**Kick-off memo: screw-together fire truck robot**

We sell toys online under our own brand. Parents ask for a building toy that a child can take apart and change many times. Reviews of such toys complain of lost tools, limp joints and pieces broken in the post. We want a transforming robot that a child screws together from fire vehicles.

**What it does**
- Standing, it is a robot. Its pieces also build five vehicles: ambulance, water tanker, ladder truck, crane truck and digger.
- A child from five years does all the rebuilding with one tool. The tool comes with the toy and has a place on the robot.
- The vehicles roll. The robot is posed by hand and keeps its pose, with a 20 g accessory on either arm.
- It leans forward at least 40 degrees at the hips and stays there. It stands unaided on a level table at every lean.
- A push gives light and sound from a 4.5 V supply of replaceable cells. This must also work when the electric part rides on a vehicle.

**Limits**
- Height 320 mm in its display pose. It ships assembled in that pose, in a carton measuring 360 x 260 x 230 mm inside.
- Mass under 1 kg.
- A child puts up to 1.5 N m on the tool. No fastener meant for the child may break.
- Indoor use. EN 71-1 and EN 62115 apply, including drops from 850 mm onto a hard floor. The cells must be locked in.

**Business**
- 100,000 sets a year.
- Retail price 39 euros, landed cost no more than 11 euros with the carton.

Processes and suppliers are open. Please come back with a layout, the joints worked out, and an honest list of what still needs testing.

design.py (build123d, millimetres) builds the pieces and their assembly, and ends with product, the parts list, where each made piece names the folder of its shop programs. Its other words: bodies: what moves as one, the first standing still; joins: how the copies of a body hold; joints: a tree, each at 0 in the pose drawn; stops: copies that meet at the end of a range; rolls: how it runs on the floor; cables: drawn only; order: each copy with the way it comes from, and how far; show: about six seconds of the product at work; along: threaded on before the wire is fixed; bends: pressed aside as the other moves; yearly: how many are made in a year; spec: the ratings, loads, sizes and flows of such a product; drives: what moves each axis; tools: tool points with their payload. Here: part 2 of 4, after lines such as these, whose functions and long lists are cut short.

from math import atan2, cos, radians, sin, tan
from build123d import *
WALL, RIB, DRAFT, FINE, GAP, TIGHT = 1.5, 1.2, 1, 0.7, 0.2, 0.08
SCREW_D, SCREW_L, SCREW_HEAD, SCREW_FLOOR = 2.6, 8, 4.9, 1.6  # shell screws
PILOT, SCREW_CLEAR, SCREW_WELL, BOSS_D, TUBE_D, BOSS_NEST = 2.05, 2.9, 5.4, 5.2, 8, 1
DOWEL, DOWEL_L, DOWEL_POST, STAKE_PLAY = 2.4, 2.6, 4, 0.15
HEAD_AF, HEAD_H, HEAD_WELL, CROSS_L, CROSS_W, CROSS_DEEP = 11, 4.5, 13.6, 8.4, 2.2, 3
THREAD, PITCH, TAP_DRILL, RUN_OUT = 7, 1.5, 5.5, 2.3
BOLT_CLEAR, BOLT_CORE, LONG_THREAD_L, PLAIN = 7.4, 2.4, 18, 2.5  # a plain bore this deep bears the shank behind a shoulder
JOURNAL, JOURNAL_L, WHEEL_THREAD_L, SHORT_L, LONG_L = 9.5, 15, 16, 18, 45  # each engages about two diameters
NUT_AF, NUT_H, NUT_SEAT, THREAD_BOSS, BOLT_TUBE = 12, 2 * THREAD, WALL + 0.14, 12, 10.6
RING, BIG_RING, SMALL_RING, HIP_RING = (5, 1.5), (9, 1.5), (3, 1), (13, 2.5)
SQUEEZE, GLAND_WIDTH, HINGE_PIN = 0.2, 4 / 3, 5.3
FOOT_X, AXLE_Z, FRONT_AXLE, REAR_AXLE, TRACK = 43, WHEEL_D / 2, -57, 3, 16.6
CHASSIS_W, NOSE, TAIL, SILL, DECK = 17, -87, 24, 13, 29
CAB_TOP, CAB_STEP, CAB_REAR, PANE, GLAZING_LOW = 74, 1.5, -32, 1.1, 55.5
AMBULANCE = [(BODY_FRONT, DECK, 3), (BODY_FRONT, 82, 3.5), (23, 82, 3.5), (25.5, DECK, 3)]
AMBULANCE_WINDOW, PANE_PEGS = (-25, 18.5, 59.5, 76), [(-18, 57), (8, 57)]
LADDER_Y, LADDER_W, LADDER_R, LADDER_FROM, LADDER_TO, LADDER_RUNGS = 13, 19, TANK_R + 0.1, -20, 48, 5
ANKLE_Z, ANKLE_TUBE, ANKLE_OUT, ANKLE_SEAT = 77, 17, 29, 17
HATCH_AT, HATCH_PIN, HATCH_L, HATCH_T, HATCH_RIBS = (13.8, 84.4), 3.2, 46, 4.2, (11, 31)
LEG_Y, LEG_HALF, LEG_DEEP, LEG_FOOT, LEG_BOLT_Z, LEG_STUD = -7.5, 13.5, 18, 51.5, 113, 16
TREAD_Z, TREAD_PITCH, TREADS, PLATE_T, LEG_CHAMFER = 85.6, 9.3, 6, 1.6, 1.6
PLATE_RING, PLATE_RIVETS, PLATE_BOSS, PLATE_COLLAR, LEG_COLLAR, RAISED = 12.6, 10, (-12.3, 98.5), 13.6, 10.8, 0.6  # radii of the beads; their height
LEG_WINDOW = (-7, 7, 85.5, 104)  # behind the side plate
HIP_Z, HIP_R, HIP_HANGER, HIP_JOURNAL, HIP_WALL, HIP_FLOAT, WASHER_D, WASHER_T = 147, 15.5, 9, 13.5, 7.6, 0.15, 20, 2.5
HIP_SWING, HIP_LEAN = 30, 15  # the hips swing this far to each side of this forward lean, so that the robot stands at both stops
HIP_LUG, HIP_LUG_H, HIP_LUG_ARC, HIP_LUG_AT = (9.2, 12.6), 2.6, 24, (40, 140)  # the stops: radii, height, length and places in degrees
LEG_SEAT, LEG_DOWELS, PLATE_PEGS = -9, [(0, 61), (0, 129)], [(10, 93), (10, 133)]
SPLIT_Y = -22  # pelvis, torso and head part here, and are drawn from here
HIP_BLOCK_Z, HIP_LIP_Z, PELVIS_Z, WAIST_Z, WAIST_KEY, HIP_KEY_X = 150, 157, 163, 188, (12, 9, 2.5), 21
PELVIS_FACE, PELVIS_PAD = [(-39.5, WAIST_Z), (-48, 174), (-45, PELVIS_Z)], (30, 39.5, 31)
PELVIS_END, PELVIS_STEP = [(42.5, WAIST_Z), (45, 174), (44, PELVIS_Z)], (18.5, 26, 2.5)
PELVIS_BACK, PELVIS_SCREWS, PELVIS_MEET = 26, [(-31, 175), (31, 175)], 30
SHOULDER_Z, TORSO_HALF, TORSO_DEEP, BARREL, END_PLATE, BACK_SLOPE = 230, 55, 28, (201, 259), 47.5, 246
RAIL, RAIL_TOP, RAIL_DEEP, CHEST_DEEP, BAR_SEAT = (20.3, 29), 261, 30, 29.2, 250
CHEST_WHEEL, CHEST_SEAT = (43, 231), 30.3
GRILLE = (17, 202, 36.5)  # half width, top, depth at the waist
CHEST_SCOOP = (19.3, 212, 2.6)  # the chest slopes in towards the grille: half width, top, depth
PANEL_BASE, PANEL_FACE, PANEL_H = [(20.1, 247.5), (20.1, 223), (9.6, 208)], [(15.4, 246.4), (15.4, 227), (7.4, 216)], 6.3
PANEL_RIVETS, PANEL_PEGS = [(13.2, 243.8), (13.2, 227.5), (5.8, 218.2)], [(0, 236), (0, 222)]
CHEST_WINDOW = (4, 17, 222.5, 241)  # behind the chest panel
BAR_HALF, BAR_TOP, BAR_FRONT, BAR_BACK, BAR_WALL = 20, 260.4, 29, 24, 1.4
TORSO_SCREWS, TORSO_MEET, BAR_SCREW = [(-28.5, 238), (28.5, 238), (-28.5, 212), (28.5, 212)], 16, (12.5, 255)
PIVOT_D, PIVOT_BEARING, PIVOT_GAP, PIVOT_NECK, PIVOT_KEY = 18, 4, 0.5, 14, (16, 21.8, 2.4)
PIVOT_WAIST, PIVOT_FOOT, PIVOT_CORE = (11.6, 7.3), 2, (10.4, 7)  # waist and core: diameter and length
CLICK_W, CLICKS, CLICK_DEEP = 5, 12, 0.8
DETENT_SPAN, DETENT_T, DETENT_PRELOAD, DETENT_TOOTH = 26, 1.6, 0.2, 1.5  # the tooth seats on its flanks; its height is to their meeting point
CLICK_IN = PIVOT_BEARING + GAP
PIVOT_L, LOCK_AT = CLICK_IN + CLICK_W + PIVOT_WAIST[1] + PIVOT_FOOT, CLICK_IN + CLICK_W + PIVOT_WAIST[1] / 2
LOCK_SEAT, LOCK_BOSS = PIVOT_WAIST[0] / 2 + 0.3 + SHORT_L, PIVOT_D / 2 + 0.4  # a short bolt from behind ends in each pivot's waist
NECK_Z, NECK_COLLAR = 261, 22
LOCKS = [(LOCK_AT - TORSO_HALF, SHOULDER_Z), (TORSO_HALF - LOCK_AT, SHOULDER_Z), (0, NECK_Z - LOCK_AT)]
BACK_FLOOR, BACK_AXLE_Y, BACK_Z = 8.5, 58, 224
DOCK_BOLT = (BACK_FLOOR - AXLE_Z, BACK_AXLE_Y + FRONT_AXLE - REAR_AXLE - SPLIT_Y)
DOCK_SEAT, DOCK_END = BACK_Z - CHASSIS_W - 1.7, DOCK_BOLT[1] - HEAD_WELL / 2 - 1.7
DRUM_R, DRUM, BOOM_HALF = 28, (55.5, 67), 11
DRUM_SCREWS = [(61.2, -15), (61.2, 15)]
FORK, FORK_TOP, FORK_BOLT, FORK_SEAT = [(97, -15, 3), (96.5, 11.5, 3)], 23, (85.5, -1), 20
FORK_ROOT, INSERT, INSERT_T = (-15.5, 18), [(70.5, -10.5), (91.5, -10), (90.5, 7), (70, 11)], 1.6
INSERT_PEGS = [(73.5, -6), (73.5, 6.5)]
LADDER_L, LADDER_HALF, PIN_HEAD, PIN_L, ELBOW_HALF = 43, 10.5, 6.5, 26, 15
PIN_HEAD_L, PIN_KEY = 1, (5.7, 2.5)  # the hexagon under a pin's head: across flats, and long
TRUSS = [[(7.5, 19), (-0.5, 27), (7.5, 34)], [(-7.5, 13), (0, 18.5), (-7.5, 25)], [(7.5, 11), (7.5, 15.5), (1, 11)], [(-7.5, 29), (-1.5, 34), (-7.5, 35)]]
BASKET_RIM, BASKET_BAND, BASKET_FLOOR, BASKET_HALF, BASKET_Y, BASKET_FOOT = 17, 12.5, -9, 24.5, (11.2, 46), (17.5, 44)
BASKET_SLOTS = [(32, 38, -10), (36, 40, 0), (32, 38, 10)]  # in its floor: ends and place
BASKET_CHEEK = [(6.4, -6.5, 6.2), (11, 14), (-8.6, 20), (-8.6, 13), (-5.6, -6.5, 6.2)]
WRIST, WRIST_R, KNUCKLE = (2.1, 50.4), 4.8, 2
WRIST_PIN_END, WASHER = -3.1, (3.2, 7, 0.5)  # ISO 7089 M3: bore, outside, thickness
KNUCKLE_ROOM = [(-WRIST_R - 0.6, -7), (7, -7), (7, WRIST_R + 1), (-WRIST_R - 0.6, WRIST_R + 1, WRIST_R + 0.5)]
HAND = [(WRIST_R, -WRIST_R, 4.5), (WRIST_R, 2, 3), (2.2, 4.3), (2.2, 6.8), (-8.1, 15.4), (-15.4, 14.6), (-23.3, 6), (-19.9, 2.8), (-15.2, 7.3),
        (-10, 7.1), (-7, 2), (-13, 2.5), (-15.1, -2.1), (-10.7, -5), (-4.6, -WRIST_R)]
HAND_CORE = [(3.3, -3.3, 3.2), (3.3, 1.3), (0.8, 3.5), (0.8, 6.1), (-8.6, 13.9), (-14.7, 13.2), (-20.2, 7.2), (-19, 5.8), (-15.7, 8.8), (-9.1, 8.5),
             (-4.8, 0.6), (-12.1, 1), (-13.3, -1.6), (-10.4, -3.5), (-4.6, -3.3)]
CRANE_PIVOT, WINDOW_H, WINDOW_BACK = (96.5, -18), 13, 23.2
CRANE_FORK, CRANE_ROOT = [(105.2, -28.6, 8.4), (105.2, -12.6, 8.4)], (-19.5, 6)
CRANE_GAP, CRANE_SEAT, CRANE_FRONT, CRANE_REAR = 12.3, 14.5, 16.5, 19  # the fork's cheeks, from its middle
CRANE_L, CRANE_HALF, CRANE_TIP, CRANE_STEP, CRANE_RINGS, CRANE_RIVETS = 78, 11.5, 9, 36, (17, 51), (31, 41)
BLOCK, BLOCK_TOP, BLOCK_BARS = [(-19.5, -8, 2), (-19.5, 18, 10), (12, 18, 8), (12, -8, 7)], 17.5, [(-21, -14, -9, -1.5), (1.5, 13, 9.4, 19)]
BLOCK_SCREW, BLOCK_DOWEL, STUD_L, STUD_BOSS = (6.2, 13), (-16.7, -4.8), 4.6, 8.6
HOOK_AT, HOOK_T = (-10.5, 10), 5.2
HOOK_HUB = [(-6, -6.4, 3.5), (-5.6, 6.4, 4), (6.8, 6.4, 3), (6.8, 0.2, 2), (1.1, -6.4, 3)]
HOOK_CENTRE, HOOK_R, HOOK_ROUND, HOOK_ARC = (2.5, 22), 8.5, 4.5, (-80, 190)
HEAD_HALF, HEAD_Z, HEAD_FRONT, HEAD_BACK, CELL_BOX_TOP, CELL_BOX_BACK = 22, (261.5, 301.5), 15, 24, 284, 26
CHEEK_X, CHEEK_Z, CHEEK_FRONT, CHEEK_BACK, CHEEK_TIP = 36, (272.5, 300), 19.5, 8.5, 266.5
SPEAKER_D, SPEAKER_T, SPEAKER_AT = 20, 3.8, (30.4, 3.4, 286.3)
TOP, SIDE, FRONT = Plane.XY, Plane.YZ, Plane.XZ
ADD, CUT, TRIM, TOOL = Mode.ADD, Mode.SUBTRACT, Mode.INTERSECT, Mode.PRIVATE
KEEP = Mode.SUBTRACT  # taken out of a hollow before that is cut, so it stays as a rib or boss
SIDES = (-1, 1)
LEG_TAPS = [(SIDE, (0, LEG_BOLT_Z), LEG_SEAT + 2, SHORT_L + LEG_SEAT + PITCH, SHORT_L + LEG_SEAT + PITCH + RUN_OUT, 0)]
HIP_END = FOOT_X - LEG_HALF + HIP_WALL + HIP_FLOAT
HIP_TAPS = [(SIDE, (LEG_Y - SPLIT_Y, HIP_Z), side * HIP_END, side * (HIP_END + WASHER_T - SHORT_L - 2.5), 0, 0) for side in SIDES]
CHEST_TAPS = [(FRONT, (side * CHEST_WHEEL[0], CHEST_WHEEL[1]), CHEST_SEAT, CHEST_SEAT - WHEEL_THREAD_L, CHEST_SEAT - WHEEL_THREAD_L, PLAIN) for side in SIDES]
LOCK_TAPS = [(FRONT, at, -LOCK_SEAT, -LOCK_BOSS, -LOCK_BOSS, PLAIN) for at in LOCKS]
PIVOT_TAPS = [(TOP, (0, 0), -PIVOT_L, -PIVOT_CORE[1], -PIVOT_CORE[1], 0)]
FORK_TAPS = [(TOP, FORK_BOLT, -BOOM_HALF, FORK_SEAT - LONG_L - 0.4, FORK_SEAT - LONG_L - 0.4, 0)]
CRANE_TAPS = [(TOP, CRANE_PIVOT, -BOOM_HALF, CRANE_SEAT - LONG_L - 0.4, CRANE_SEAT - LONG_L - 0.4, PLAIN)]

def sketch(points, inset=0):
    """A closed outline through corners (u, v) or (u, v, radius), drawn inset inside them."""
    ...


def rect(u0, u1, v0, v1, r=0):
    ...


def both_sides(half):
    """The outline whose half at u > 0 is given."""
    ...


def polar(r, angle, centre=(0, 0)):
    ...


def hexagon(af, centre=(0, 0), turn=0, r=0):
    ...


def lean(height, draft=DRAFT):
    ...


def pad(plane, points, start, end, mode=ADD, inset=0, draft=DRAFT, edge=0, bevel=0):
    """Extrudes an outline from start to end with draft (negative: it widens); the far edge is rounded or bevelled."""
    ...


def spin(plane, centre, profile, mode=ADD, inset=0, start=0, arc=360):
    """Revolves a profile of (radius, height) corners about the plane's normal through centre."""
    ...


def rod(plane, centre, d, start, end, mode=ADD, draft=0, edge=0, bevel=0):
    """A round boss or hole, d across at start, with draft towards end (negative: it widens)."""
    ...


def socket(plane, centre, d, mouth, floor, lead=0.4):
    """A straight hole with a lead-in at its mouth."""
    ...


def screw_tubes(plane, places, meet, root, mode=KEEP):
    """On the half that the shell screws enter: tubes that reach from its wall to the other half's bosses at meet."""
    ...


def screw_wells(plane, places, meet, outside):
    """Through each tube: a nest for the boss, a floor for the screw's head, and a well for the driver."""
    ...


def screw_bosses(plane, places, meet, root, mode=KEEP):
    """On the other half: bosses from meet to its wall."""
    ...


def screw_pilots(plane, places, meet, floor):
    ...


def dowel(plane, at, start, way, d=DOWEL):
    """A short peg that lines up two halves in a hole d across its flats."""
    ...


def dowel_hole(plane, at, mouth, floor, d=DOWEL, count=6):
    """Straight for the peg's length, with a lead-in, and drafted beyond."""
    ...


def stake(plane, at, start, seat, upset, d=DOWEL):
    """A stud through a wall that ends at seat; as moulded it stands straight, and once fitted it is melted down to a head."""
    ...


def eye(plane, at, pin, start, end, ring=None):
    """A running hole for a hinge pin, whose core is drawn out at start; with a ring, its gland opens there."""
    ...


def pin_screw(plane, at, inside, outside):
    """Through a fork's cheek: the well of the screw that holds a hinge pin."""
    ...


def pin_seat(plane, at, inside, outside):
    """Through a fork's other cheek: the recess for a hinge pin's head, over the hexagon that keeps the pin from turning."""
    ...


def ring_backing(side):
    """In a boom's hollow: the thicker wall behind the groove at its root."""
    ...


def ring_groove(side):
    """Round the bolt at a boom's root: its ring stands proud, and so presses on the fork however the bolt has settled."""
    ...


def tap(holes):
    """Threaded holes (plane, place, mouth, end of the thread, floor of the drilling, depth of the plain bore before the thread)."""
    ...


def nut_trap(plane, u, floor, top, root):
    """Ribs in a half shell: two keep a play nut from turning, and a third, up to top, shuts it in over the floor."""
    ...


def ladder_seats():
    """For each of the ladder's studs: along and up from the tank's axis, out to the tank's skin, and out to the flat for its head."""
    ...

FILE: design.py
def make_ambulance_pane():
    y0, y1, z0, z1 = AMBULANCE_WINDOW
    with BuildPart() as pane:
        pad(SIDE, [(y0 - 1.5, z0 - 5, 1.5), (y1 - 8.5, z0 - 5, 1), (y1 - 6, z0 - 1.5, 1), (y1 + 1.5, z0 - 1.5, 1), (y1 + 1.5, z1 + 1.5, 1.5),
                   (y0 - 1.5, z1 + 1.5, 1.5)], -PANE / 2, PANE / 2)
        pad(SIDE, rect(LEG_Y - 9, LEG_Y + 9, ANKLE_Z - 9, z1 + 15, 8.9), -PANE, PANE, CUT, draft=0)
        for at in PANE_PEGS:
            rod(SIDE, at, DOWEL + STAKE_PLAY, -PANE, PANE, CUT)
    return pane.part


def make_tank_ladder(upset=True):
    """Two rails and their rungs follow the tank; the origin is on the tank's axis."""
    inner, outer, rail = LADDER_R, LADDER_R + 2.2, 3
    steps = [LADDER_FROM + 2.5 + k * (LADDER_TO - LADDER_FROM - 5) / (LADDER_RUNGS - 1) for k in range(LADDER_RUNGS)]
    with BuildPart() as ladder:
        spin(FRONT, (0, 0), [(inner, -LADDER_W / 2), (outer, 0.15 - LADDER_W / 2, 0.6), (outer, LADDER_W / 2 - 0.15, 0.6), (inner, LADDER_W / 2)],
             start=LADDER_FROM, arc=LADDER_TO - LADDER_FROM)
        for low, high in zip(steps, steps[1:]):
            pad(SIDE, rect(rail - LADDER_W / 2, LADDER_W / 2 - rail, polar(outer, low + 2.2)[1], polar(inner, high - 1.6)[1], 0.6), 16, 32, CUT, draft=-DRAFT)
        for along, up, out, seat in ladder_seats():
            stake(SIDE, (along, up), out + 1.3, seat, upset)
    return ladder.part


def make_hatch():
    """The lid of the leg's slot, standing open behind the leg; the origin is on its hinge."""
    face = rect(0.3 - LEG_HALF, LEG_HALF - 0.3, -0.5, HATCH_L, 1.5)
    with BuildPart() as hatch:
        pad(FRONT, face, 0, -HATCH_T, edge=1)
        pad(FRONT, rect(0.3 - LEG_HALF, LEG_HALF - 0.3, 1.2, HATCH_L, 1.5), 0, 1.6 - HATCH_T, CUT, inset=1.6)
        for z in HATCH_RIBS:
            pad(FRONT, rect(1.5 - LEG_HALF, LEG_HALF - 1.5, z - RIB / 2, z + RIB / 2), 1.2 - HATCH_T, -0.4)
        for side in SIDES:
            rod(SIDE, (0, 0), HATCH_PIN, 0, side * (LEG_HALF + 4), bevel=0.4)
    return hatch.part


# ---------------------------------------------------------------- legs: x is outward from the seam, y = 0 on the pivots
def leg_outline(treads=0):
    grooves = [p for k in range(treads) for z in [TREAD_Z + k * TREAD_PITCH] for p in ((LEG_DEEP, z - 0.7), (LEG_DEEP - 0.6, z), (LEG_DEEP, z + 0.7))]
    return both_sides([(LEG_DEEP, LEG_FOOT, 0.7), *grooves, (LEG_DEEP, HIP_Z - 9), (HIP_R - 0.2, HIP_Z), (HIP_R - 0.2, HIP_Z + HIP_R, HIP_R - 0.4)])


def bead(plane, at, r, face, way, start=0, arc=360):
    """A raised ring, or an arc of one, on a face."""
    spin(plane, at, [(r - 0.9, face), (r - 0.5, face + way * RAISED), (r + 0.5, face + way * RAISED), (r + 0.9, face)], start=start, arc=arc)


def leg_half(side):
    """side 1 is the outer half with the bolt's thread, -1 the inner half that bears on the hip block."""
    ankle, middle, hip, face = (0, ANKLE_Z), (0, LEG_BOLT_Z), (0, HIP_Z), side * LEG_HALF
    with BuildPart() as half:
        pad(SIDE, leg_outline(TREADS), 0, face, bevel=LEG_CHAMFER)
        pad(SIDE, rect(-LEG_DEEP - 0.5, LEG_DEEP + 0.5, LEG_FOOT + 20, HIP_Z - 9), side * 0.4, side * 2.6, bevel=0.3)  # rail up the middle
        with BuildPart(mode=CUT):
            pad(SIDE, leg_outline(), 0, face - side * WALL, inset=WALL + 0.1, bevel=1)
            rod(SIDE, ankle, BOLT_TUBE, 0, face, KEEP, draft=-FINE)
            for at in LEG_DOWELS:
                rod(SIDE, at, DOWEL_POST if side > 0 else BOSS_D, 0, face, KEEP, draft=-FINE)
            if side > 0:
                rod(SIDE, middle, THREAD_BOSS, 0, face, KEEP, draft=-DRAFT)
                rod(SIDE, hip, HEAD_WELL + 3, 0, face, KEEP, draft=-DRAFT)
            else:
                rod(SIDE, middle, LEG_STUD + 2, LEG_SEAT + 2, face, KEEP, draft=-FINE)
                rod(SIDE, hip, WASHER_D + 3, 0, face, KEEP, draft=-DRAFT)
                spin(SIDE, hip, rect(HIP_LUG[0], HIP_R, face, face + HIP_LUG_H + 0.3 + WALL), KEEP, start=-12, arc=204)  # backs the stops' grooves
        rod(SIDE, ankle, BOLT_CLEAR, 0, face, CUT, draft=-FINE)
        if side > 0:
            spin(SIDE, middle, [(0, face), (LEG_STUD / 2 - GAP, face), (LEG_STUD / 2 - GAP - 0.05, face + 2.5, 0.8), (5.5, face + 2.5, 0.5),
                                (4.8, face + 1.7), (0, face + 2.6)])
            rod(SIDE, middle, THREAD_BOSS, 0, LEG_SEAT + 2, draft=2 * DRAFT)
            tap(LEG_TAPS)
            rod(SIDE, hip, HEAD_WELL + 3.2, face, face + PLATE_T, bevel=0.3)
            keeper = HIP_WALL + WASHER_T + 0.6 - LEG_HALF  # this tube keeps the hip's washer and ring in the leg
            rod(SIDE, hip, HEAD_WELL + 3, 0, keeper, draft=2 * DRAFT)
            rod(SIDE, hip, HEAD_WELL - 0.2, keeper, face + PLATE_T, CUT, draft=-DRAFT)
            for at in LEG_DOWELS:
                dowel(SIDE, at, 0, -1)
            for at in both_sides(PLATE_PEGS):
                rod(SIDE, at, DOWEL + STAKE_PLAY, face, face - WALL, CUT)
            pad(SIDE, rect(*LEG_WINDOW, 2), face - WALL, face, CUT, draft=-DRAFT)
        else:
            bead(SIDE, ankle, LEG_COLLAR, face, side, start=36, arc=108)
            rod(SIDE, middle, LEG_STUD - 1, LEG_SEAT, face, CUT, draft=-DRAFT)
            rod(SIDE, middle, BOLT_CLEAR, LEG_SEAT, LEG_SEAT + 2, CUT)
            rod(SIDE, hip, WASHER_D + 2 * GAP, face + HIP_WALL, 0, CUT, draft=-DRAFT)
            eye(SIDE, hip, HIP_JOURNAL, face + HIP_WALL, face, HIP_RING)
            for angle in HIP_LUG_AT:
                spin(SIDE, hip, rect(HIP_LUG[0] - GAP, HIP_LUG[1] + GAP, face, face + HIP_LUG_H + 0.3), CUT,
                     start=angle - HIP_LUG_ARC / 2 - HIP_SWING, arc=HIP_LUG_ARC + 2 * HIP_SWING)
            for at in LEG_DOWELS:
                dowel_hole(SIDE, at, 0, face + WALL)
    return half.part


def make_leg_outer():
    return leg_half(1)


def make_leg_inner():
    return leg_half(-1)


def make_leg_plate(upset=True):
    half, bottom = LEG_DEEP - 2, AMBULANCE[1][1] + 0.6
    with BuildPart() as plate:
        pad(SIDE, both_sides([(half, bottom, 1), (half, HIP_Z - 9), (HIP_R - 2, HIP_Z), (HIP_R - 2, HIP_Z + HIP_R - 1.8, HIP_R - 2.2)]), 0,
            PLATE_T, bevel=0.4)
        bead(SIDE, (0, LEG_BOLT_Z), PLATE_RING, PLATE_T, 1)
        bead(SIDE, (0, ANKLE_Z), PLATE_COLLAR, PLATE_T, 1, start=30, arc=120)
        rod(SIDE, PLATE_BOSS, 6, PLATE_T, PLATE_T + RAISED, edge=0.4, draft=5)
        for k in range(4):
            rod(SIDE, polar(PLATE_RIVETS, 90 * k, (0, LEG_BOLT_Z)), 2, PLATE_T, PLATE_T + RAISED, edge=0.4, draft=5)
        rod(SIDE, (0, ANKLE_Z), ANKLE_TUBE + 1, 0, PLATE_T, CUT)
        socket(SIDE, (0, LEG_BOLT_Z), LEG_STUD + GAP, 0, PLATE_T, 0.3)
        rod(SIDE, (0, HIP_Z), HEAD_WELL + 4, 0, PLATE_T, CUT)
        for at in both_sides(PLATE_PEGS):
            stake(SIDE, at, 0, -WALL, upset)
    return plate.part


# ---------------------------------------------------------------- hips and pelvis
def make_hip_block():
    """A ribbed tray under the pelvis; each leg turns on a journal of the tube beneath it, braked by its ring, against two stop lugs."""
    half, y = FOOT_X - LEG_HALF, LEG_Y - SPLIT_Y
    plan = both_sides([(half, PELVIS_BACK + 2, 3), (half, -35, 5), (0, -38, 150)])
    hanger = lambda r: [(y - r - 0.2, HIP_BLOCK_Z + 1), (y - r, HIP_Z - r, r - 0.1), (y + r, HIP_Z - r, r - 0.1), (y + r + 0.2, HIP_BLOCK_Z + 1)]
    with BuildPart() as block:
        pad(SIDE, hanger(HIP_HANGER), -half, half, draft=0)
        pad(TOP, rect(2.2 - half, half - 2.2, -50, 50), HIP_BLOCK_Z + 1, HIP_Z - 12, CUT, draft=-DRAFT)
        pad(SIDE, hanger(THREAD_BOSS / 2), -half, half, draft=0)
        pad(TOP, both_sides([(half + 1, PELVIS_BACK + 2), (half + 1, -35), (0, -38, 150)]), PELVIS_Z, HIP_BLOCK_Z)
        pad(TOP, both_sides([(half + 1, -30), (half + 1, -36), (0, -39, 150)]), PELVIS_Z, HIP_LIP_Z, bevel=0.8)  # lip along the front
        pad(TOP, rect(-half, half, -50, 50), PELVIS_Z, HIP_Z - 12, TRIM, draft=0)
        with BuildPart(mode=CUT):
            pad(TOP, plan, PELVIS_Z, HIP_BLOCK_Z + 2.8, inset=WALL + 0.2)
            for ends in ((-33, y - 5.5), (y + 5.5, PELVIS_BACK - 0.4)):
                pad(TOP, rect(2.4 - half, half - 2.4, *ends, 1), HIP_BLOCK_Z + 2.8, HIP_BLOCK_Z + WALL, draft=5)
            rod(TOP, (0, 0), HEAD_WELL + 3.4, PELVIS_Z, HIP_BLOCK_Z, KEEP, draft=-FINE)
            for rib in (rect(-half, half, -RIB / 2, RIB / 2), rect(-RIB / 2, RIB / 2, -40, 30)):
                pad(TOP, rib, PELVIS_Z, HIP_BLOCK_Z, KEEP, draft=-FINE)
            for x in (-HIP_KEY_X, HIP_KEY_X):
                rod(TOP, (x, 0), DOWEL_POST, PELVIS_Z, HIP_BLOCK_Z, KEEP, draft=-FINE)
        rod(TOP, (0, 0), HEAD_WELL, PELVIS_Z - 2, HIP_BLOCK_Z, CUT, draft=-FINE)
        rod(TOP, (0, 0), BOLT_CLEAR, PELVIS_Z - 2, PELVIS_Z, CUT)
        for side in SIDES:
            dowel(TOP, (side * HIP_KEY_X, 0), PELVIS_Z, 1)
            rod(SIDE, (y, HIP_Z), HIP_JOURNAL + 0.1, side * half, side * HIP_END, draft=FINE, bevel=0.6)
            for angle in HIP_LUG_AT:
                spin(SIDE, (y, HIP_Z), rect(*HIP_LUG, side * half, side * (half + HIP_LUG_H)), start=angle - HIP_LEAN - HIP_LUG_ARC / 2, arc=HIP_LUG_ARC)
        tap(HIP_TAPS)
    return block.part


def make_hip_washer():
    """Bolted on the end of the hip block's journal at any angle, it keeps leg and ring on without pinching them."""
    with BuildPart() as washer:
        rod(TOP, (0, 0), WASHER_D, 0, WASHER_T, draft=DRAFT, bevel=0.3)
        rod(TOP, (0, 0), BOLT_CLEAR, 0, WASHER_T, CUT)
    return washer.part


def pelvis_body(side, inset):
    """The front half has a ridged apron whose middle is set back; the back half is plain."""
    if side > 0:
        inner, outer, step = PELVIS_STEP
        ridge_y, ridge = PELVIS_FACE[1]
        top, low = ((y + 2 * (y - ridge_y) / abs(z - ridge), z + (2 if z > ridge else -2)) for y, z in PELVIS_FACE[::2])
        profile = [(8, top[1]), top, PELVIS_FACE[1], low, (8, low[1])]
        stations = [(-47, 0), (-outer - inset / 4, 0), (-inner - inset / 4, step), (inner + inset / 4, step), (outer + inset / 4, 0), (47, 0)]
        loft([SIDE.offset(x) * sketch([(y + back, z) for y, z in profile], inset) for x, back in stations], ruled=True)
        pad(FRONT, both_sides(PELVIS_END), 0, 52, TRIM, inset=inset, draft=FINE)
    else:
        pad(FRONT, both_sides(PELVIS_END), 0, inset - PELVIS_BACK, inset=inset, draft=FINE, bevel=4 - inset / 2)


def pelvis_half(side):
    wide, deep, _ = WAIST_KEY
    with BuildPart() as half:
        pelvis_body(side, 0)
        with BuildPart(mode=CUT):
            pelvis_body(side, WALL)
            for x in (-wide - 2, wide + 2):  # ribs that carry the waist bolt's pull
                pad(FRONT, rect(x - RIB / 2, x + RIB / 2, PELVIS_Z, WAIST_Z), 0, side * 52, KEEP, draft=-FINE)
            (screw_bosses if side > 0 else screw_tubes)(FRONT, PELVIS_SCREWS, PELVIS_MEET, side * 52)
        pad(FRONT, rect(-wide - GAP, wide + GAP, WAIST_Z - 4, WAIST_Z + 1), 0, side * (deep + GAP), CUT, draft=FINE)
        rod(TOP, (0, 0), BOLT_CLEAR, PELVIS_Z - 1, PELVIS_Z + 4, CUT)
        for x in (-HIP_KEY_X, HIP_KEY_X):
            rod(TOP, (x, 0), DOWEL + 0.3, PELVIS_Z - 1, PELVIS_Z + 4, CUT)
        if side > 0:
            (top_y, top), (ridge_y, ridge), _ = PELVIS_FACE
            apron = Plane((0, ridge_y, ridge), (1, 0, 0), (0, ridge - top, top_y - ridge_y))
            for way in SIDES:  # pocket flaps, and a raised strap on top
                pad(apron, rect(way * 29, way * 41.5, 1.5, 13.5, 1.2), 0, 0.9, draft=35)
                pad(FRONT, rect(way * PELVIS_PAD[0], way * PELVIS_PAD[1], WAIST_Z - WALL, WAIST_Z + RAISED), 0, PELVIS_PAD[2], draft=FINE, bevel=0.3)
            screw_pilots(FRONT, PELVIS_SCREWS, PELVIS_MEET, 41.5)
        else:
            screw_wells(FRONT, PELVIS_SCREWS, PELVIS_MEET, -PELVIS_BACK)
    return half.part


def make_pelvis_front():
    return pelvis_half(1)


def make_pelvis_back():
    return pelvis_half(-1)


# ---------------------------------------------------------------- torso
CLICK_MID, DETENT_AT = CLICK_IN + CLICK_W / 2, PIVOT_D / 2 - CLICK_DEEP - DETENT_PRELOAD + DETENT_TOOTH


def pivot_frames():
    """Right shoulder, left shoulder and neck: z runs outward from the face of the bearing, y points forward."""
    return [*(Plane((side * TORSO_HALF, 0, SHOULDER_Z), (0, 0, side), (side, 0, 0)) for side in SIDES), Plane((0, 0, NECK_Z), (-1, 0, 0), (0, 0, 1))]


def across(frame):
    """The plane of the split at a pivot: u along its axis, rising towards the front."""
    return Plane(frame.origin, frame.z_dir, frame.y_dir)


def torso_body(side, inset):
    """A barrel across the shoulders with a plate at each end, and the chest between two rails."""
    low, high = BARREL

    def flank(depth, bottom, top, corner, x0, x1, drop=0, bevel=0):
        rear = -side * depth
        profile = [(side * 4, bottom - lean(4)), (rear, bottom + lean(depth), corner), (rear, (drop or top - lean(depth)), corner), (0, top), (side * 4, top)]
        with BuildPart(mode=TOOL) as block:
            pad(SIDE, profile, x0, x1, inset=inset, draft=0, bevel=bevel)
            pad(FRONT, rect(x0, x1, 180, 270), 0, side * 40, TRIM, draft=FINE)
        add(block.part)

    drop = BACK_SLOPE if side < 0 else 0
    flank(TORSO_DEEP, low, high, 9 if side > 0 else 4, inset - TORSO_HALF + 1, TORSO_HALF - 1 - inset, drop)
    for way in SIDES:
        flank(TORSO_DEEP + 0.4, low - 0.4, high + 0.4, 9.4 if side > 0 else 6, way * (END_PLATE + inset), way * (TORSO_HALF - inset),
              bevel=0 if inset else 1.5)
        flank(RAIL_DEEP if side > 0 else TORSO_DEEP + 0.4, WAIST_Z, RAIL_TOP, 6 if side > 0 else 4, way * (RAIL[0] + inset), way * (RAIL[1] - inset),
              drop and drop + 1)
    pad(FRONT, rect(1 - RAIL[1], RAIL[1] - 1, WAIST_Z + 0.01, BAR_SEAT), 0, side * ((CHEST_DEEP if side > 0 else TORSO_DEEP) - inset), inset=inset)
    pad(FRONT, rect(-RAIL[0] - inset, RAIL[0] + inset, BAR_SEAT - inset, 270), 0, side * 40, CUT, draft=-FINE)
    box = BAR_HALF - BAR_WALL - GAP  # under the light bar
    pad(FRONT, rect(-box, box, BAR_SEAT - 6, BAR_TOP - BAR_WALL - 0.3, 1), 0, side * (BAR_BACK - BAR_WALL - GAP - inset), inset=inset, draft=FINE)
    wide, deep, drop = WAIST_KEY  # spigot into the pelvis
    if not inset:
        pad(FRONT, rect(-wide, wide, WAIST_Z - drop, WAIST_Z + 1), 0, side * deep, draft=FINE)
    if side > 0:
        half, top, depth = CHEST_SCOOP
        wedge = [(-CHEST_DEEP, top), (depth - CHEST_DEEP, GRILLE[1] + 0.6), (-CHEST_DEEP - 3, GRILLE[1] + 0.4), (-CHEST_DEEP - 3, top + 0.1)]
        pad(SIDE, wedge, -half - inset, half + inset, CUT, inset=-inset, draft=0)
        half, top, depth = GRILLE
        with BuildPart(mode=TOOL) as grille:
            pad(SIDE, [(-20, WAIST_Z + 0.4), (-depth, WAIST_Z + 0.7), (-RAIL_DEEP - 0.5, top), (-20, top + 0.3)], -half, half, inset=inset, draft=0)
            pad(FRONT, rect(-half, half, 180, 210), 20, 40, TRIM, inset=inset)
        add(grille.part)


def dock_recess(room):
    x, y = DOCK_BOLT
    return rect(x - HEAD_WELL / 2 - room, x + HEAD_WELL / 2 + room, y - HEAD_WELL / 2 - room, 2 * TORSO_DEEP, 2)


def dock_walls():
    sill, deck, (x, _) = BACK_FLOOR - SILL + GAP + WALL, BACK_FLOOR - DECK - GAP - WALL, DOCK_BOLT
    top, side = NECK_Z - PIVOT_L + 0.7, x - HEAD_WELL / 2 - 1.7
    pad(FRONT, [(sill, WAIST_Z), (sill, top), (deck, top), (deck, DOCK_SEAT), (side, DOCK_SEAT), (side, WAIST_Z)], -DOCK_END, -40, KEEP, draft=-FINE)


def dock():
    """A sleeve with the section of a chassis, tightest at the bolt, whose head lies in a recess that is open below."""
    sill, deck, waist = BACK_FLOOR - SILL + GAP, BACK_FLOOR - DECK - GAP, -DOCK_BOLT[1]
    section = [(sill, BACK_Z - CHASSIS_W), (sill, BACK_Z + CHASSIS_W + GAP), (deck, BACK_Z + CHASSIS_W), (deck, BACK_Z - CHASSIS_W + lean(DECK - SILL))]
    for end in (1 - DOCK_END, -RAIL_DEEP):
        pad(FRONT, section, waist, end, CUT, draft=-FINE)
    pad(FRONT, section, 0.7 - TORSO_DEEP, -TORSO_DEEP - 0.5, CUT, draft=-35)
    pad(TOP, dock_recess(0), DOCK_SEAT, WAIST_Z - 1, CUT, draft=-FINE)
    rod(TOP, DOCK_BOLT, BOLT_CLEAR, DOCK_SEAT, BACK_Z - CHASSIS_W + 1, CUT)


def torso_half(side, upset=True):
    x, z = CHEST_WHEEL
    r, bar = PIVOT_D / 2, BAR_WALL + GAP - BAR_BACK
    with BuildPart() as half:
        torso_body(side, 0)
        with BuildPart(mode=CUT):
            torso_body(side, WALL)
            nut_trap(FRONT, 0, WAIST_Z + WALL, WAIST_Z + NUT_H + 8, side * 40)
            (screw_bosses if side > 0 else screw_tubes)(FRONT, TORSO_SCREWS, TORSO_MEET, side * 40)
            for frame in pivot_frames():
                plane = across(frame)
                for v in (-r - 1.4, -4, 4, r + 1.4):  # the outer bearing: the wall, and ribs behind it
                    pad(plane, rect(-PIVOT_BEARING, 1, v - RIB / 2, v + RIB / 2), 0, side * 40, KEEP, draft=-FINE)
                pad(plane, rect(0.4 - PIVOT_L, 0.4 + RIB - PIVOT_L, -r - 3, r + 3), 0, side * 40, KEEP, draft=-FINE)  # inner bearing
                if side > 0:
                    for v in (-DETENT_SPAN / 2, DETENT_SPAN / 2):
                        rod(plane, (-CLICK_MID, v), DOWEL_POST, DETENT_AT + DETENT_T, 40, KEEP, draft=-FINE)
            if side > 0:
                for way in SIDES:
                    rod(FRONT, (way * x, z), THREAD_BOSS, CHEST_SEAT - WHEEL_THREAD_L, 40, KEEP, draft=-FINE)
            else:
                dock_walls()
                screw_bosses(FRONT, [BAR_SCREW], bar + SCREW_L + 0.5, -40)
                for at in LOCKS:
                    rod(FRONT, at, THREAD_BOSS, -LOCK_BOSS, -40, KEEP, draft=-FINE)
                    rod(FRONT, at, HEAD_WELL + 2 * WALL, WALL - LOCK_SEAT, -40, KEEP, draft=-FINE)
        spin(TOP, (0, 0), rect(r - 1, NECK_COLLAR / 2, BAR_TOP - 3, NECK_Z), start=0 if side < 0 else 180, arc=180)
        for frame in pivot_frames():
            spin(frame, (0, 0), [(0, 0.4), (r + 0.9, 0.4), (r + 0.1, -0.4), (r + 0.1 - lean(PIVOT_L, FINE), -PIVOT_L), (0, -PIVOT_L)], CUT)
        rod(TOP, (0, 0), BOLT_CLEAR, WAIST_Z - 5, PELVIS_Z + LONG_L - 1, CUT)
        if side > 0:
            for way in SIDES:
                rod(FRONT, (way * x, z), THREAD_BOSS + 1, TORSO_DEEP - 1, CHEST_SEAT, draft=5)
            tap(CHEST_TAPS)
            for frame in pivot_frames():
                for v in (-DETENT_SPAN / 2, DETENT_SPAN / 2):
                    stake(across(frame), (-CLICK_MID, v), DETENT_AT + DETENT_T, DETENT_AT, upset)
            for at in PANEL_PEGS:
                rod(FRONT, at, DOWEL + STAKE_PLAY, CHEST_DEEP, CHEST_DEEP - WALL, CUT)
            for way in SIDES:
                pad(FRONT, rect(way * CHEST_WINDOW[0], way * CHEST_WINDOW[1], *CHEST_WINDOW[2:], 2), CHEST_DEEP - WALL, CHEST_DEEP, CUT, draft=-DRAFT)
            _, top, depth = GRILLE
            face = Plane((0, -depth, WAIST_Z + 0.7), (1, 0, 0), (0, WAIST_Z + 0.7 - top, depth - RAIL_DEEP - 0.5))
            for column in range(4):  # eight raised rectangles
                for row in range(2):
                    pad(face, rect(-15.2 + column * 7.7, -8.1 + column * 7.7, 1.9 + row * 5.7, 7 + row * 5.7, 0.8), 0, 0.6, draft=35)
            screw_pilots(FRONT, TORSO_SCREWS, TORSO_MEET, TORSO_DEEP - 1.5)
        else:
            screw_wells(FRONT, TORSO_SCREWS, TORSO_MEET, -RAIL_DEEP)
            for at in LOCKS:
                rod(FRONT, at, HEAD_WELL, -LOCK_SEAT, -RAIL_DEEP, CUT, draft=-DRAFT)
            rod(FRONT, LOCKS[2], THREAD_BOSS, WALL + 0.5 - LOCK_SEAT, -LOCK_SEAT, draft=DRAFT)
            tap(LOCK_TAPS)
            screw_pilots(FRONT, [BAR_SCREW], bar, bar + SCREW_L - 0.8)
            dock()
    return half.part


def make_torso_front(upset=True):
    return torso_half(1, upset)


def make_torso_back():
    return torso_half(-1)


def make_chest_panel(upset=True):
    """A bevelled shield with six rivets; the origin is on the chest."""
    with BuildPart() as panel:
        pad(FRONT, both_sides(PANEL_BASE), 0, 1.2, draft=0)
        loft([FRONT.offset(1.2) * sketch(both_sides(PANEL_BASE)), FRONT.offset(PANEL_H) * sketch(both_sides(PANEL_FACE))], ruled=True)
        with BuildPart(mode=CUT):
            loft([FRONT * sketch(both_sides(PANEL_BASE), 1.8), FRONT.offset(PANEL_H - 1.6) * sketch(both_sides(PANEL_FACE), 1.4)], ruled=True)
            for at in PANEL_PEGS:
                rod(FRONT, at, DOWEL + 1, 0, PANEL_H, KEEP, draft=-DRAFT)
        for at in PANEL_PEGS:
            stake(FRONT, at, 0, -WALL, upset)
        for at in both_sides(PANEL_RIVETS):
            rod(FRONT, at, 2.4, PANEL_H, PANEL_H + 0.7, edge=0.55, draft=5)
    return panel.part


def make_light_bar():
    """The tinted deck under the head, whose front edge is a ribbed roll; a screw from behind keeps it on when the head is off."""
    def cover(inset):
        pad(SIDE, [(-BAR_FRONT - 0.1, BAR_SEAT - 3), (-BAR_FRONT + 0.2, BAR_TOP, 5.5), (BAR_BACK - 0.2, BAR_TOP, 2), (BAR_BACK + 0.1, BAR_SEAT - 3)],
            -BAR_HALF, BAR_HALF, inset=inset, draft=0)
        pad(TOP, rect(-BAR_HALF, BAR_HALF, -40, 40), BAR_SEAT, BAR_TOP + 1, TRIM, inset=inset, draft=FINE)

    with BuildPart() as bar:
        cover(0)
        with BuildPart(mode=CUT):  # four grooves over the roll
            for x in (-13.5, -4.5, 4.5, 13.5):
                pad(TOP, [(x - 0.8, -BAR_FRONT - 1), (x + 0.8, -BAR_FRONT - 1), (x + 0.5, -20), (x - 0.5, -20)], BAR_SEAT + 1.5, BAR_TOP + 1, draft=-DRAFT)
            add(pad(SIDE, [(-BAR_FRONT - 0.1, BAR_SEAT - 3), (-BAR_FRONT + 0.2, BAR_TOP, 5.5), (0, BAR_TOP), (0, BAR_SEAT - 3)], -BAR_HALF, BAR_HALF,
                    TOOL, inset=0.35, draft=0), mode=KEEP)
        with BuildPart(mode=CUT):
            cover(BAR_WALL)
        rod(TOP, (0, 0), NECK_COLLAR + 0.6, BAR_TOP - 2, BAR_TOP, CUT)
        r, lock = HEAD_WELL / 2 + GAP, LOCKS[2][1]
        pad(FRONT, both_sides([(r + 0.3, lock - r), (r, lock + r, r - 0.2)]), 2 - BAR_BACK, -BAR_BACK - 1, CUT, draft=0)  # arch over the neck's bolt
        rod(FRONT, BAR_SCREW, SCREW_CLEAR, 2 - BAR_BACK, -BAR_BACK, CUT)
        rod(FRONT, BAR_SCREW, SCREW_WELL, GAP - BAR_BACK, -BAR_BACK - 1, CUT)
    return bar.part


def make_pivot():
    """A plug that stays in its shoulder or head by its key. In the torso, the detent clicks into its notches and a play bolt in its waist keeps it in;
    on a chassis it stands on its foot, and the deck bolt goes into its thread. No lead passes, so it needs no stop."""
    (wide, long, thick), (waist, length), (core, deep) = PIVOT_KEY, PIVOT_WAIST, PIVOT_CORE
    key, shoulder, root = PIVOT_GAP + WALL + GAP, PIVOT_GAP - 0.1, PIVOT_D / 2 - CLICK_DEEP
    with BuildPart() as pivot:
        rod(TOP, (0, 0), PIVOT_D, shoulder, -PIVOT_L, draft=FINE, bevel=0.8)
        for k in range(CLICKS):  # the notches run on through the foot, so that the detent's tooth lets it in
            pad(TOP.rotated((0, 0, k * 360 / CLICKS)), [(root, 0), (root + 1, -1), (root + 1, 1)], -CLICK_IN, -PIVOT_L, CUT, draft=-FINE)
        spin(TOP, (0, 0), rect(waist / 2, PIVOT_D, -CLICK_IN - CLICK_W, -CLICK_IN - CLICK_W - length), CUT)
        rod(TOP, (0, 0), PIVOT_NECK, shoulder, key)
        pad(TOP, rect(-wide / 2, wide / 2, -long / 2, long / 2, 1), key, key + thick, bevel=0.3)
        rod(TOP, (0, 0), core, key + thick, -deep, CUT, draft=FINE)
        tap(PIVOT_TAPS)
    return pivot.part


def make_detent():
    """A leaf on two posts, whose staked pegs keep it there when the pivot is out; its tooth clicks into the pivot."""
    half, tooth = DETENT_SPAN / 2, DETENT_TOOTH
    with BuildPart() as leaf:
        pad(SIDE, [(-tooth, 0), (0, -tooth, 0.5), (tooth, 0)], -CLICK_W / 2, CLICK_W / 2, draft=0)
        pad(TOP, rect(0.2 - CLICK_W / 2, CLICK_W / 2 - 0.2, -half, half), 0, -tooth, TRIM, draft=35)  # lead-ins for the pivot's foot
        pad(TOP, rect(-CLICK_W / 2, CLICK_W / 2, -half - 2.8, half + 2.8, 1), 0, DETENT_T)
        for y in (-half, half):
            rod(TOP, (0, y), DOWEL + TIGHT + GAP, DETENT_T, 0, CUT)
    return leaf.part


# ---------------------------------------------------------------- arms
def drum_body(side, inset):
    x0, x1 = DRUM[0] + inset, DRUM[1] - inset * 1.25
    spin(SIDE, (0, 0), [(0, x0 - 0.1), (DRUM_R - inset, x0 - 0.1, 0.8), (DRUM_R - inset, x1 + 0.1, 2.6 - inset), (0, x1 + 0.1)], start=-90 * side)
    pad(TOP, rect(x0, x1, -30, 30), 0, side * 30, TRIM, draft=FINE)


def drum_ribs(side, screws_enter):
    """Ribs that key the pivot in a turret's half, and its screw bosses."""
    _, long, thick = PIVOT_KEY
    pad(TOP, rect(DRUM[0] + WALL + thick + 2 * GAP, DRUM[1], -RIB / 2, RIB / 2), 0, side * 30, KEEP, draft=-FINE)
    for x, y in DRUM_SCREWS:
        way = 1 if y > 0 else -1
        pad(TOP, rect(*DRUM, way * (long / 2 + 0.15), y + way * (4 if screws_enter else 2.2)), 0, side * 30, KEEP, draft=-FINE)


def drum_holes(side, screws_enter):
    rod(SIDE, (0, 0), PIVOT_NECK + 0.1, DRUM[0] - 1, DRUM[0] + WALL + 0.5, CUT)
    for at in DRUM_SCREWS:
        if screws_enter:
            rod(TOP, at, SCREW_CLEAR, 0, side * SCREW_FLOOR, CUT)
            rod(TOP, at, SCREW_WELL - 0.2, side * SCREW_FLOOR, side * DRUM_R, CUT, draft=-FINE)
        else:
            screw_pilots(TOP, [at], 0, side * 19.5)

def fork_outline(root):
    return [(root, FORK_ROOT[0]), *FORK, (root, FORK_ROOT[1])]


def ladder_turret(side):
    """Half of the basket arm's shoulder: a drum with one cheek of the fork. The screws and the bolt enter the upper half."""
    top = side * FORK_TOP
    with BuildPart() as half:
        drum_body(side, 0)
        pad(TOP, fork_outline(DRUM[1] - 2.5), side * BOOM_HALF, top, edge=2 if side > 0 else 1.5)
        pad(TOP, fork_outline(DRUM[1] - 0.3), 0, side * BOOM_HALF, CUT, inset=-0.3, draft=FINE)
        with BuildPart(mode=CUT):
            drum_body(side, WALL)
            drum_ribs(side, side > 0)
            pad(TOP, fork_outline(DRUM[1] - 1.8), side * BOOM_HALF, top - side * (4 if side > 0 else WALL), inset=WALL)
            rod(TOP, FORK_BOLT, THREAD_BOSS + 0.5, side * BOOM_HALF, top, KEEP, draft=-FINE)
        drum_holes(side, side > 0)
        if side > 0:
            pad(TOP, INSERT, top - INSERT_T - 0.4, top, CUT, inset=-0.15, draft=0)
            rod(TOP, FORK_BOLT, HEAD_WELL, FORK_SEAT, top, CUT)
            rod(TOP, FORK_BOLT, BOLT_CLEAR, BOOM_HALF, FORK_SEAT, CUT, draft=-FINE)
            for at in INSERT_PEGS:
                rod(TOP, at, DOWEL + STAKE_PLAY, top - 4, top, CUT)
        else:
            rod(TOP, FORK_BOLT, THREAD_BOSS + 0.3, top, FORK_TAPS[0][3], draft=DRAFT, bevel=0.4)
            tap(FORK_TAPS)
    return half.part


def make_ladder_turret_upper():
    return ladder_turret(1)


def make_ladder_turret_lower():
    return ladder_turret(-1)


def make_shoulder_insert(upset=True):
    """A ribbed plate, staked into the fork's upper cheek."""
    with BuildPart() as insert:
        pad(TOP, INSERT, 0, INSERT_T)
        for at in INSERT_PEGS:
            stake(TOP, at, 0, INSERT_T - 3.6, upset)
        for k in range(5):
            x = INSERT[0][0] + 1.4 + k * 3.8
            pad(TOP, rect(x, x + 2.6, INSERT[0][1] + 1.5, INSERT[3][1] - 1.8 - k * 0.75), INSERT_T, INSERT_T + 0.5, draft=20)
        rod(TOP, (FORK_BOLT[0] - 0.4, FORK_BOLT[1]), HEAD_WELL + 1, 0, INSERT_T + 1, CUT)
    return insert.part


def make_ladder_boom():
    """One of two like halves, which fork and basket shut in; the origin is on the shoulder bolt."""
    plan, pins = rect(-LADDER_HALF, LADDER_HALF, -LADDER_HALF, LADDER_L + LADDER_HALF, LADDER_HALF - 0.1), (4.6, LADDER_L / 2)
    with BuildPart() as half:
        pad(TOP, plan, 0, BOOM_HALF, bevel=1.2)
        with BuildPart(mode=CUT):
            pad(TOP, plan, 0, BOOM_HALF - WALL - 0.3, inset=WALL, bevel=0.5)
            for y in (0, LADDER_L):
                rod(TOP, (0, y), BOLT_TUBE, 0, BOOM_HALF, KEEP, draft=-FINE)
            rod(TOP, pins, DOWEL_POST, 0, BOOM_HALF, KEEP, draft=-FINE)
            rod(TOP, (-pins[0], pins[1]), BOSS_D, 0, BOOM_HALF, KEEP, draft=-FINE)
            ring_backing(1)
        ring_groove(1)
        dowel(TOP, pins, 0, -1)
        dowel_hole(TOP, (-pins[0], pins[1]), 0, BOOM_HALF - WALL - 0.3)
        rod(TOP, (0, 0), BOLT_CLEAR - GAP, 0, BOOM_HALF, CUT, draft=-FINE)
        eye(TOP, (0, LADDER_L), HINGE_PIN, 0, BOOM_HALF, RING)
        for bay in TRUSS:
            pad(TOP, bay, BOOM_HALF, BOOM_HALF - 0.7, CUT, draft=15)
    return half.part


def make_elbow_pin():
    """A screw draws its tip onto one cheek of the fork, and the hexagon under its head keys it in the other; the origin is on the tip."""
    r, under, (flats_across, key) = HINGE_PIN / 2, PIN_L - PIN_HEAD_L, PIN_KEY
    with BuildPart() as pin:
        spin(TOP, (0, 0), [(0, 0), (r - 0.3, 0), (r, 0.8), (r, under), (PIN_HEAD / 2, under), (PIN_HEAD / 2, PIN_L - 0.2),
                           (PIN_HEAD / 2 - 0.2, PIN_L), (0, PIN_L)], start=90)
        pad(TOP, hexagon(flats_across, r=0.6), under, under - key, draft=0, bevel=0.15)
        screw_pilots(TOP, [(0, 0)], 0, 7.5)
    return pin.part


def basket_ring(x, ends, half, inset):
    y0, y1, c = *ends, 4.5
    return SIDE.offset(x) * sketch([(y0 + c, -half), (y1 - c, -half), (y1, c - half), (y1, half - c), (y1 - c, half), (y0 + c, half), (y0, half - c),
                                    (y0, c - half)], inset)


def make_basket():
    """The forearm: a rescue basket that opens outward, with a fork for the boom and a lug for the hand; the origin is on the elbow."""
    x, y = WRIST
    with BuildPart() as basket:
        loft([basket_ring(BASKET_RIM, BASKET_Y, BASKET_HALF, 0), basket_ring(BASKET_BAND, BASKET_Y, BASKET_HALF, 0.1)], ruled=True)
        loft([basket_ring(BASKET_BAND, BASKET_Y, BASKET_HALF, 0.7), basket_ring(BASKET_FLOOR + 1.5, BASKET_FOOT, BASKET_HALF - 0.5, 0.7),
              basket_ring(BASKET_FLOOR, BASKET_FOOT, BASKET_HALF - 0.5, 2.2)], ruled=True)
        for side in SIDES:
            pad(TOP, BASKET_CHEEK, side * (BOOM_HALF + 0.1), side * ELBOW_HALF, bevel=0.4)
        pad(TOP, [(x - WRIST_R, y - 7.4), (x + WRIST_R + 1.5, y - 7.4), (x + WRIST_R, y + WRIST_R, WRIST_R - 0.1),
                  (x - WRIST_R, y + WRIST_R, WRIST_R - 0.1)], KNUCKLE, -BOOM_HALF, draft=FINE)
        loft([basket_ring(BASKET_RIM, BASKET_Y, BASKET_HALF, 1.6), basket_ring(BASKET_BAND + 1.2, BASKET_Y, BASKET_HALF, 1.7)], ruled=True, mode=CUT)
        loft([basket_ring(BASKET_BAND + 1.2, BASKET_Y, BASKET_HALF, 2.5), basket_ring(BASKET_FLOOR + WALL, BASKET_FOOT, BASKET_HALF - 0.5, 2.5)],
             ruled=True, mode=CUT)
        for start, end, z in BASKET_SLOTS:
            pad(SIDE, rect(start, end, z - 0.8, z + 0.8, 0.4), BASKET_FLOOR + WALL, BASKET_FLOOR + 1, CUT, draft=5)
        pin_seat(TOP, (0, 0), BOOM_HALF + 0.1, ELBOW_HALF)
        pin_screw(TOP, (0, 0), -BOOM_HALF - 0.1, -ELBOW_HALF)
        for side in SIDES:
            for centre in (23.5, 34.5):  # two shallow panels
                pad(TOP, rect(-5, 9.5, centre - 3, centre + 3, 1.2), side * (BASKET_HALF - 1.6), side * BASKET_HALF, CUT, draft=-10)
        eye(TOP, WRIST, HINGE_PIN, KNUCKLE, WRIST_PIN_END + 0.1, RING)
        rod(TOP, WRIST, WASHER[1] + 0.3, WRIST_PIN_END + 0.1, -BOOM_HALF, CUT)
    return basket.part


def make_hand():
    """A C-shaped grip, cored from below, whose pin turns in the basket's lug; the screw and washer seat on that pin. The origin is on the wrist."""
    with BuildPart() as hand:
        pad(TOP, HAND, -BOOM_HALF, BOOM_HALF, draft=FINE, bevel=0.4)
        with BuildPart(mode=CUT):
            pad(TOP, HAND_CORE, -BOOM_HALF, BOOM_HALF - WALL, draft=FINE)
            pad(TOP, KNUCKLE_ROOM, -BOOM_HALF, KNUCKLE + 0.1, draft=FINE)
            pad(TOP, [(-3.8, -4.5), (5, -4.5), (5, 4), (-1.6, 4)], KNUCKLE + 0.1, BOOM_HALF, KEEP, draft=-FINE)
        rod(TOP, (0, 0), HINGE_PIN + 0.03, KNUCKLE + 0.1, WRIST_PIN_END, draft=FINE, bevel=0.3)
        screw_pilots(TOP, [(0, 0)], WRIST_PIN_END, WRIST_PIN_END + SCREW_L + 1)
    return hand.part


def make_washer():  # bought
    with BuildPart() as washer:
        spin(TOP, (0, 0), rect(WASHER[0] / 2, WASHER[1] / 2, 0, WASHER[2]))
    return washer.part


def crane_turret(side):
    """Half of the hook arm's shoulder: a drum with a window, and one cheek of the fork. The screws enter from behind, the bolt from the front."""
    (top, wider), inside = (CRANE_FRONT, 0) if side > 0 else (-CRANE_REAR, 0.8), side * CRANE_GAP
    cheek = lambda root: [(root + wider, CRANE_ROOT[0]), *CRANE_FORK, (root + wider, CRANE_ROOT[1])]
    with BuildPart() as half:
        drum_body(side, 0)
        pad(TOP, cheek(DRUM[1] - 2.5), inside, top, inset=-wider, edge=0.8)
        with BuildPart(mode=CUT):
            drum_body(side, WALL)
            drum_ribs(side, side < 0)
            pad(TOP, cheek(DRUM[1] - 1.2), inside, top - side * 2, inset=WALL - wider)
            if side > 0:
                pad(TOP, rect(CRANE_PIVOT[0] - HEAD_WELL / 2 - WALL, CRANE_FORK[0][0], -30, 0), inside, top, KEEP, draft=-FINE)  # solid round the bolt's head
        drum_holes(side, side < 0)
        rod(TOP, CRANE_PIVOT, THREAD_BOSS + 0.8, top - side * 1.5, side * BOOM_HALF, draft=FINE, bevel=0.4)  # the boom's ring runs on this boss
        if side > 0:
            rod(TOP, CRANE_PIVOT, HEAD_WELL, CRANE_SEAT, top, CUT)
            rod(TOP, CRANE_PIVOT, BOLT_CLEAR, BOOM_HALF, CRANE_SEAT, CUT, draft=-FINE)
        else:
            rod(TOP, CRANE_PIVOT, THREAD_BOSS + 0.3, top, CRANE_TAPS[0][3], draft=DRAFT, bevel=0.4)
            tap(CRANE_TAPS)
        pad(TOP, rect(DRUM[0] + 2.4, DRUM[1] - 2.9, 22, 30), 0, side * WINDOW_H, CUT, draft=FINE)
        pad(TOP, rect(DRUM[0] + 1, DRUM[1] - 1.2, WINDOW_BACK - 0.3, WINDOW_BACK + 1.5), 0, side * (WINDOW_H - 4), CUT, draft=FINE)
    return half.part


def make_crane_turret_front():
    return crane_turret(1)


def make_crane_turret_rear():
    return crane_turret(-1)


def make_crane_window():
    """A curved pane whose edges slide in grooves of the turret's halves."""
    back, front, end = WINDOW_BACK, WINDOW_BACK + 1.2, WINDOW_H - GAP
    with BuildPart() as pane:
        pad(SIDE, [(back, -end), (front, -end), (31, 0, 25), (front, end), (back, end)], *DRUM, draft=0)
        pad(FRONT, rect(DRUM[0] + 2.65, DRUM[1] - 3.15, -end, end), -back, -31, TRIM)
        pad(FRONT, rect(DRUM[0] + 1.3, DRUM[1] - 1.5, 4.2 - WINDOW_H, WINDOW_H - 4.2), -back, -front)
        pad(FRONT, rect(DRUM[0] + 4, DRUM[1] - 4.5, 6 - WINDOW_H, WINDOW_H - 6, 1), -back, -back - 2.2, CUT, draft=8)
    return pane.part


def crane_boom(side):
    """Half of the crane's boom; the origin is on its bolt."""
    top, screw = side * BOOM_HALF, [(0, CRANE_RINGS[0])]
    plan = both_sides([(CRANE_HALF, -CRANE_HALF, CRANE_HALF - 0.1), (CRANE_HALF, CRANE_L - 12), (CRANE_TIP, CRANE_L),
                       (CRANE_TIP, CRANE_L + CRANE_TIP, CRANE_TIP - 0.1)])
    with BuildPart() as half:
        pad(TOP, plan, 0, top, bevel=2)
        with BuildPart(mode=ADD):  # the band where the sections telescope
            pad(TOP, rect(-CRANE_HALF - 0.6, CRANE_HALF + 0.6, 0, CRANE_L), 0, top + side * 0.6, bevel=2.3)
            pad(TOP, rect(-15, 15, CRANE_STEP - 1, CRANE_STEP + 1), 0, side * 15, TRIM)
        with BuildPart(mode=CUT):
            pad(TOP, plan, 0, top - side * WALL, inset=WALL, bevel=1)
            ring_backing(side)
            for y in (0, CRANE_L):
                rod(TOP, (0, y), BOLT_TUBE, 0, top, KEEP, draft=-FINE)
            rod(TOP, (0, CRANE_RINGS[1] + 8), DOWEL_POST if side > 0 else BOSS_D, 0, top, KEEP, draft=-FINE)
            (screw_tubes if side > 0 else screw_bosses)(TOP, screw, 0, top)
        for y in CRANE_RINGS:
            spin(TOP, (0, y), [(5.4, top), (6, top + side, 0.4), (7.2, top + side, 0.4), (7.8, top)])
        for at in both_sides([(7.6, y) for y in CRANE_RIVETS]):
            rod(TOP, at, 2.6, top, top + side * 0.9, edge=0.7, draft=5)
        eye(TOP, (0, CRANE_L), HINGE_PIN, top, 0, RING)
        eye(TOP, (0, 0), THREAD, top, 0)
        ring_groove(side)
        if side > 0:
            dowel(TOP, (0, CRANE_RINGS[1] + 8), 0, -1)
            screw_wells(TOP, screw, 0, top)
        else:
            dowel_hole(TOP, (0, CRANE_RINGS[1] + 8), 0, top + WALL)
            screw_pilots(TOP, screw, 0, top + WALL)
    return half.part


def make_crane_boom_front():
    return crane_boom(1)


def make_crane_boom_rear():
    return crane_boom(-1)


def hook_block(side):
    """Half of the forearm: a cheek with a stud each for the boom's tip and the hook, and two bars; the origin is on the elbow. The screw enters from behind."""
    top, face = side * BLOCK_TOP, side * (BOOM_HALF + GAP)
    with BuildPart() as half:
        pad(TOP, BLOCK, 0, top, bevel=2.2)
        with BuildPart(mode=CUT):
            pad(TOP, rect(-25, 25, -25, 25), 0, face, draft=0)
            for bar in BLOCK_BARS:
                pad(TOP, rect(*bar, 1.5), 0, face, KEEP, draft=-FINE)
        with BuildPart(mode=CUT):
            pad(TOP, BLOCK, face, top - side * WALL, inset=WALL + 0.2, bevel=1.2)
            for bar in BLOCK_BARS:
                pad(TOP, rect(*bar, 1.5), 0, top, KEEP, draft=-FINE)
            for at in ((0, 0), HOOK_AT):
                rod(TOP, at, STUD_BOSS, face, top, KEEP, draft=-FINE)
        for at in ((0, 0), HOOK_AT):
            rod(TOP, at, HINGE_PIN + 0.03, face, side * (BOOM_HALF - STUD_L), draft=FINE, bevel=0.4)
            rod(TOP, at, HINGE_PIN - 2.8, side * (BOOM_HALF - STUD_L), top - side * 2, CUT, draft=DRAFT)
        rod(TOP, HOOK_AT, 6.4, top, top - side * 0.5, CUT, draft=10)
        if side < 0:
            rod(TOP, BLOCK_SCREW, SCREW_CLEAR, 0, -SCREW_FLOOR, CUT)
            rod(TOP, BLOCK_SCREW, SCREW_WELL - 0.2, -SCREW_FLOOR, top, CUT, draft=-FINE)
            dowel_hole(TOP, BLOCK_DOWEL, 0, top + WALL)
        else:
            screw_pilots(TOP, [BLOCK_SCREW], 0, top - 2.5)
            dowel(TOP, BLOCK_DOWEL, 0, -1)
    return half.part


def make_hook_block_front():
    return hook_block(1)


def make_hook_block_rear():
    return hook_block(-1)


def make_hook():
    """A round hook, cored from one side between ribs, on a hub that fills the block; the origin is on the hub."""
    start, end = HOOK_ARC
    r, root = HOOK_ROUND, polar(HOOK_R, start, HOOK_CENTRE)
    with BuildPart() as hook:
        ring = Plane((*root, 0), (0, 0, 1), (-sin(radians(start)), cos(radians(start)), 0)) * Face(Wire.make_circle(r))
        revolve(ring, Axis((*HOOK_CENTRE, 0), (0, 0, 1)), end - start)
        for angle in HOOK_ARC:
            spin(TOP, polar(HOOK_R, angle, HOOK_CENTRE), [(0, 0.05 - r), (r - 0.05, 0.05 - r, r - 0.1), (r - 0.05, r - 0.05, r - 0.1), (0, r - 0.05)],
                 start=angle + (90 if angle == start else -90))
        for side in SIDES:
            pad(TOP, [(-2.6, 4), (4.6, 4), (root[0] + 2, root[1]), (root[0] - 4, root[1])], 0, side * HOOK_T / 2, bevel=0.6)
            pad(TOP, HOOK_HUB, 0, side * BOOM_HALF, draft=FINE)
        groove = [(HOOK_R - 1.7, -2.4, 1), (HOOK_R + 1.7, -2.4, 1), (HOOK_R + 2.8, 0.5), (HOOK_R + 3, r + 1), (HOOK_R - 3, r + 1), (HOOK_R - 2.8, 0.5)]
        with BuildPart(mode=CUT):
            spin(TOP, HOOK_CENTRE, groove, start=start - 18, arc=end - start + 36)
            for k in range(4):
                rib = Plane((*HOOK_CENTRE, 0)).rotated((0, 0, start - 18 + k * (end - start + 36) / 3))
                pad(rib, rect(4, 13, -0.5, 0.5), r + 1, -3, KEEP, draft=-2)
        for side in SIDES:
            eye(TOP, (0, 0), HINGE_PIN, side * BOOM_HALF, 0, RING if side > 0 else None)
    return hook.part


# ---------------------------------------------------------------- head
def cheek_outline(way, low):
    return [(way * 18, low), (way * CHEEK_X, low, 3.2), (way * CHEEK_X, CHEEK_Z[1], 4), (way * 18, CHEEK_Z[1])]


def neck_ribs(side):
    """Ribs that key the neck's pivot and hold it down on the head's floor."""
    wide, _, thick = PIVOT_KEY
    over = HEAD_Z[0] + WALL + thick + 2 * GAP
    pad(FRONT, rect(-RIB / 2, RIB / 2, over, over + 2.4), 0, side * 30, KEEP, draft=-FINE)
    for way in SIDES:
        pad(FRONT, rect(way * (wide / 2 + 0.25), way * (wide / 2 + 0.25 + RIB), HEAD_Z[0], over), 0, side * 30, KEEP, draft=-FINE)


def speaker_ribs(side):
    x, deep, z = SPEAKER_AT
    pad(FRONT, rect(x - 0.7 - RIB, x - 0.7, z - 5, z + 5), 0, side * 30, KEEP, draft=-FINE)
    for way in SIDES:
        pad(FRONT, rect(x + 0.6, x + 0.6 + RIB, z + way * (SPEAKER_D / 2 + GAP), z + way * 14), 0, side * 30, KEEP, draft=-FINE)
    if side > 0:
        pad(FRONT, rect(x - 1.4, CHEEK_X, z - RIB / 2, z + RIB / 2), deep + SPEAKER_D / 2 + GAP, 30, KEEP, draft=-FINE)
        pad(FRONT, rect(x + SPEAKER_T, CHEEK_X, z - SPEAKER_D / 2 - GAP, z + SPEAKER_D / 2 + GAP), 0, 30, KEEP, draft=-FINE)  # seat for its rim
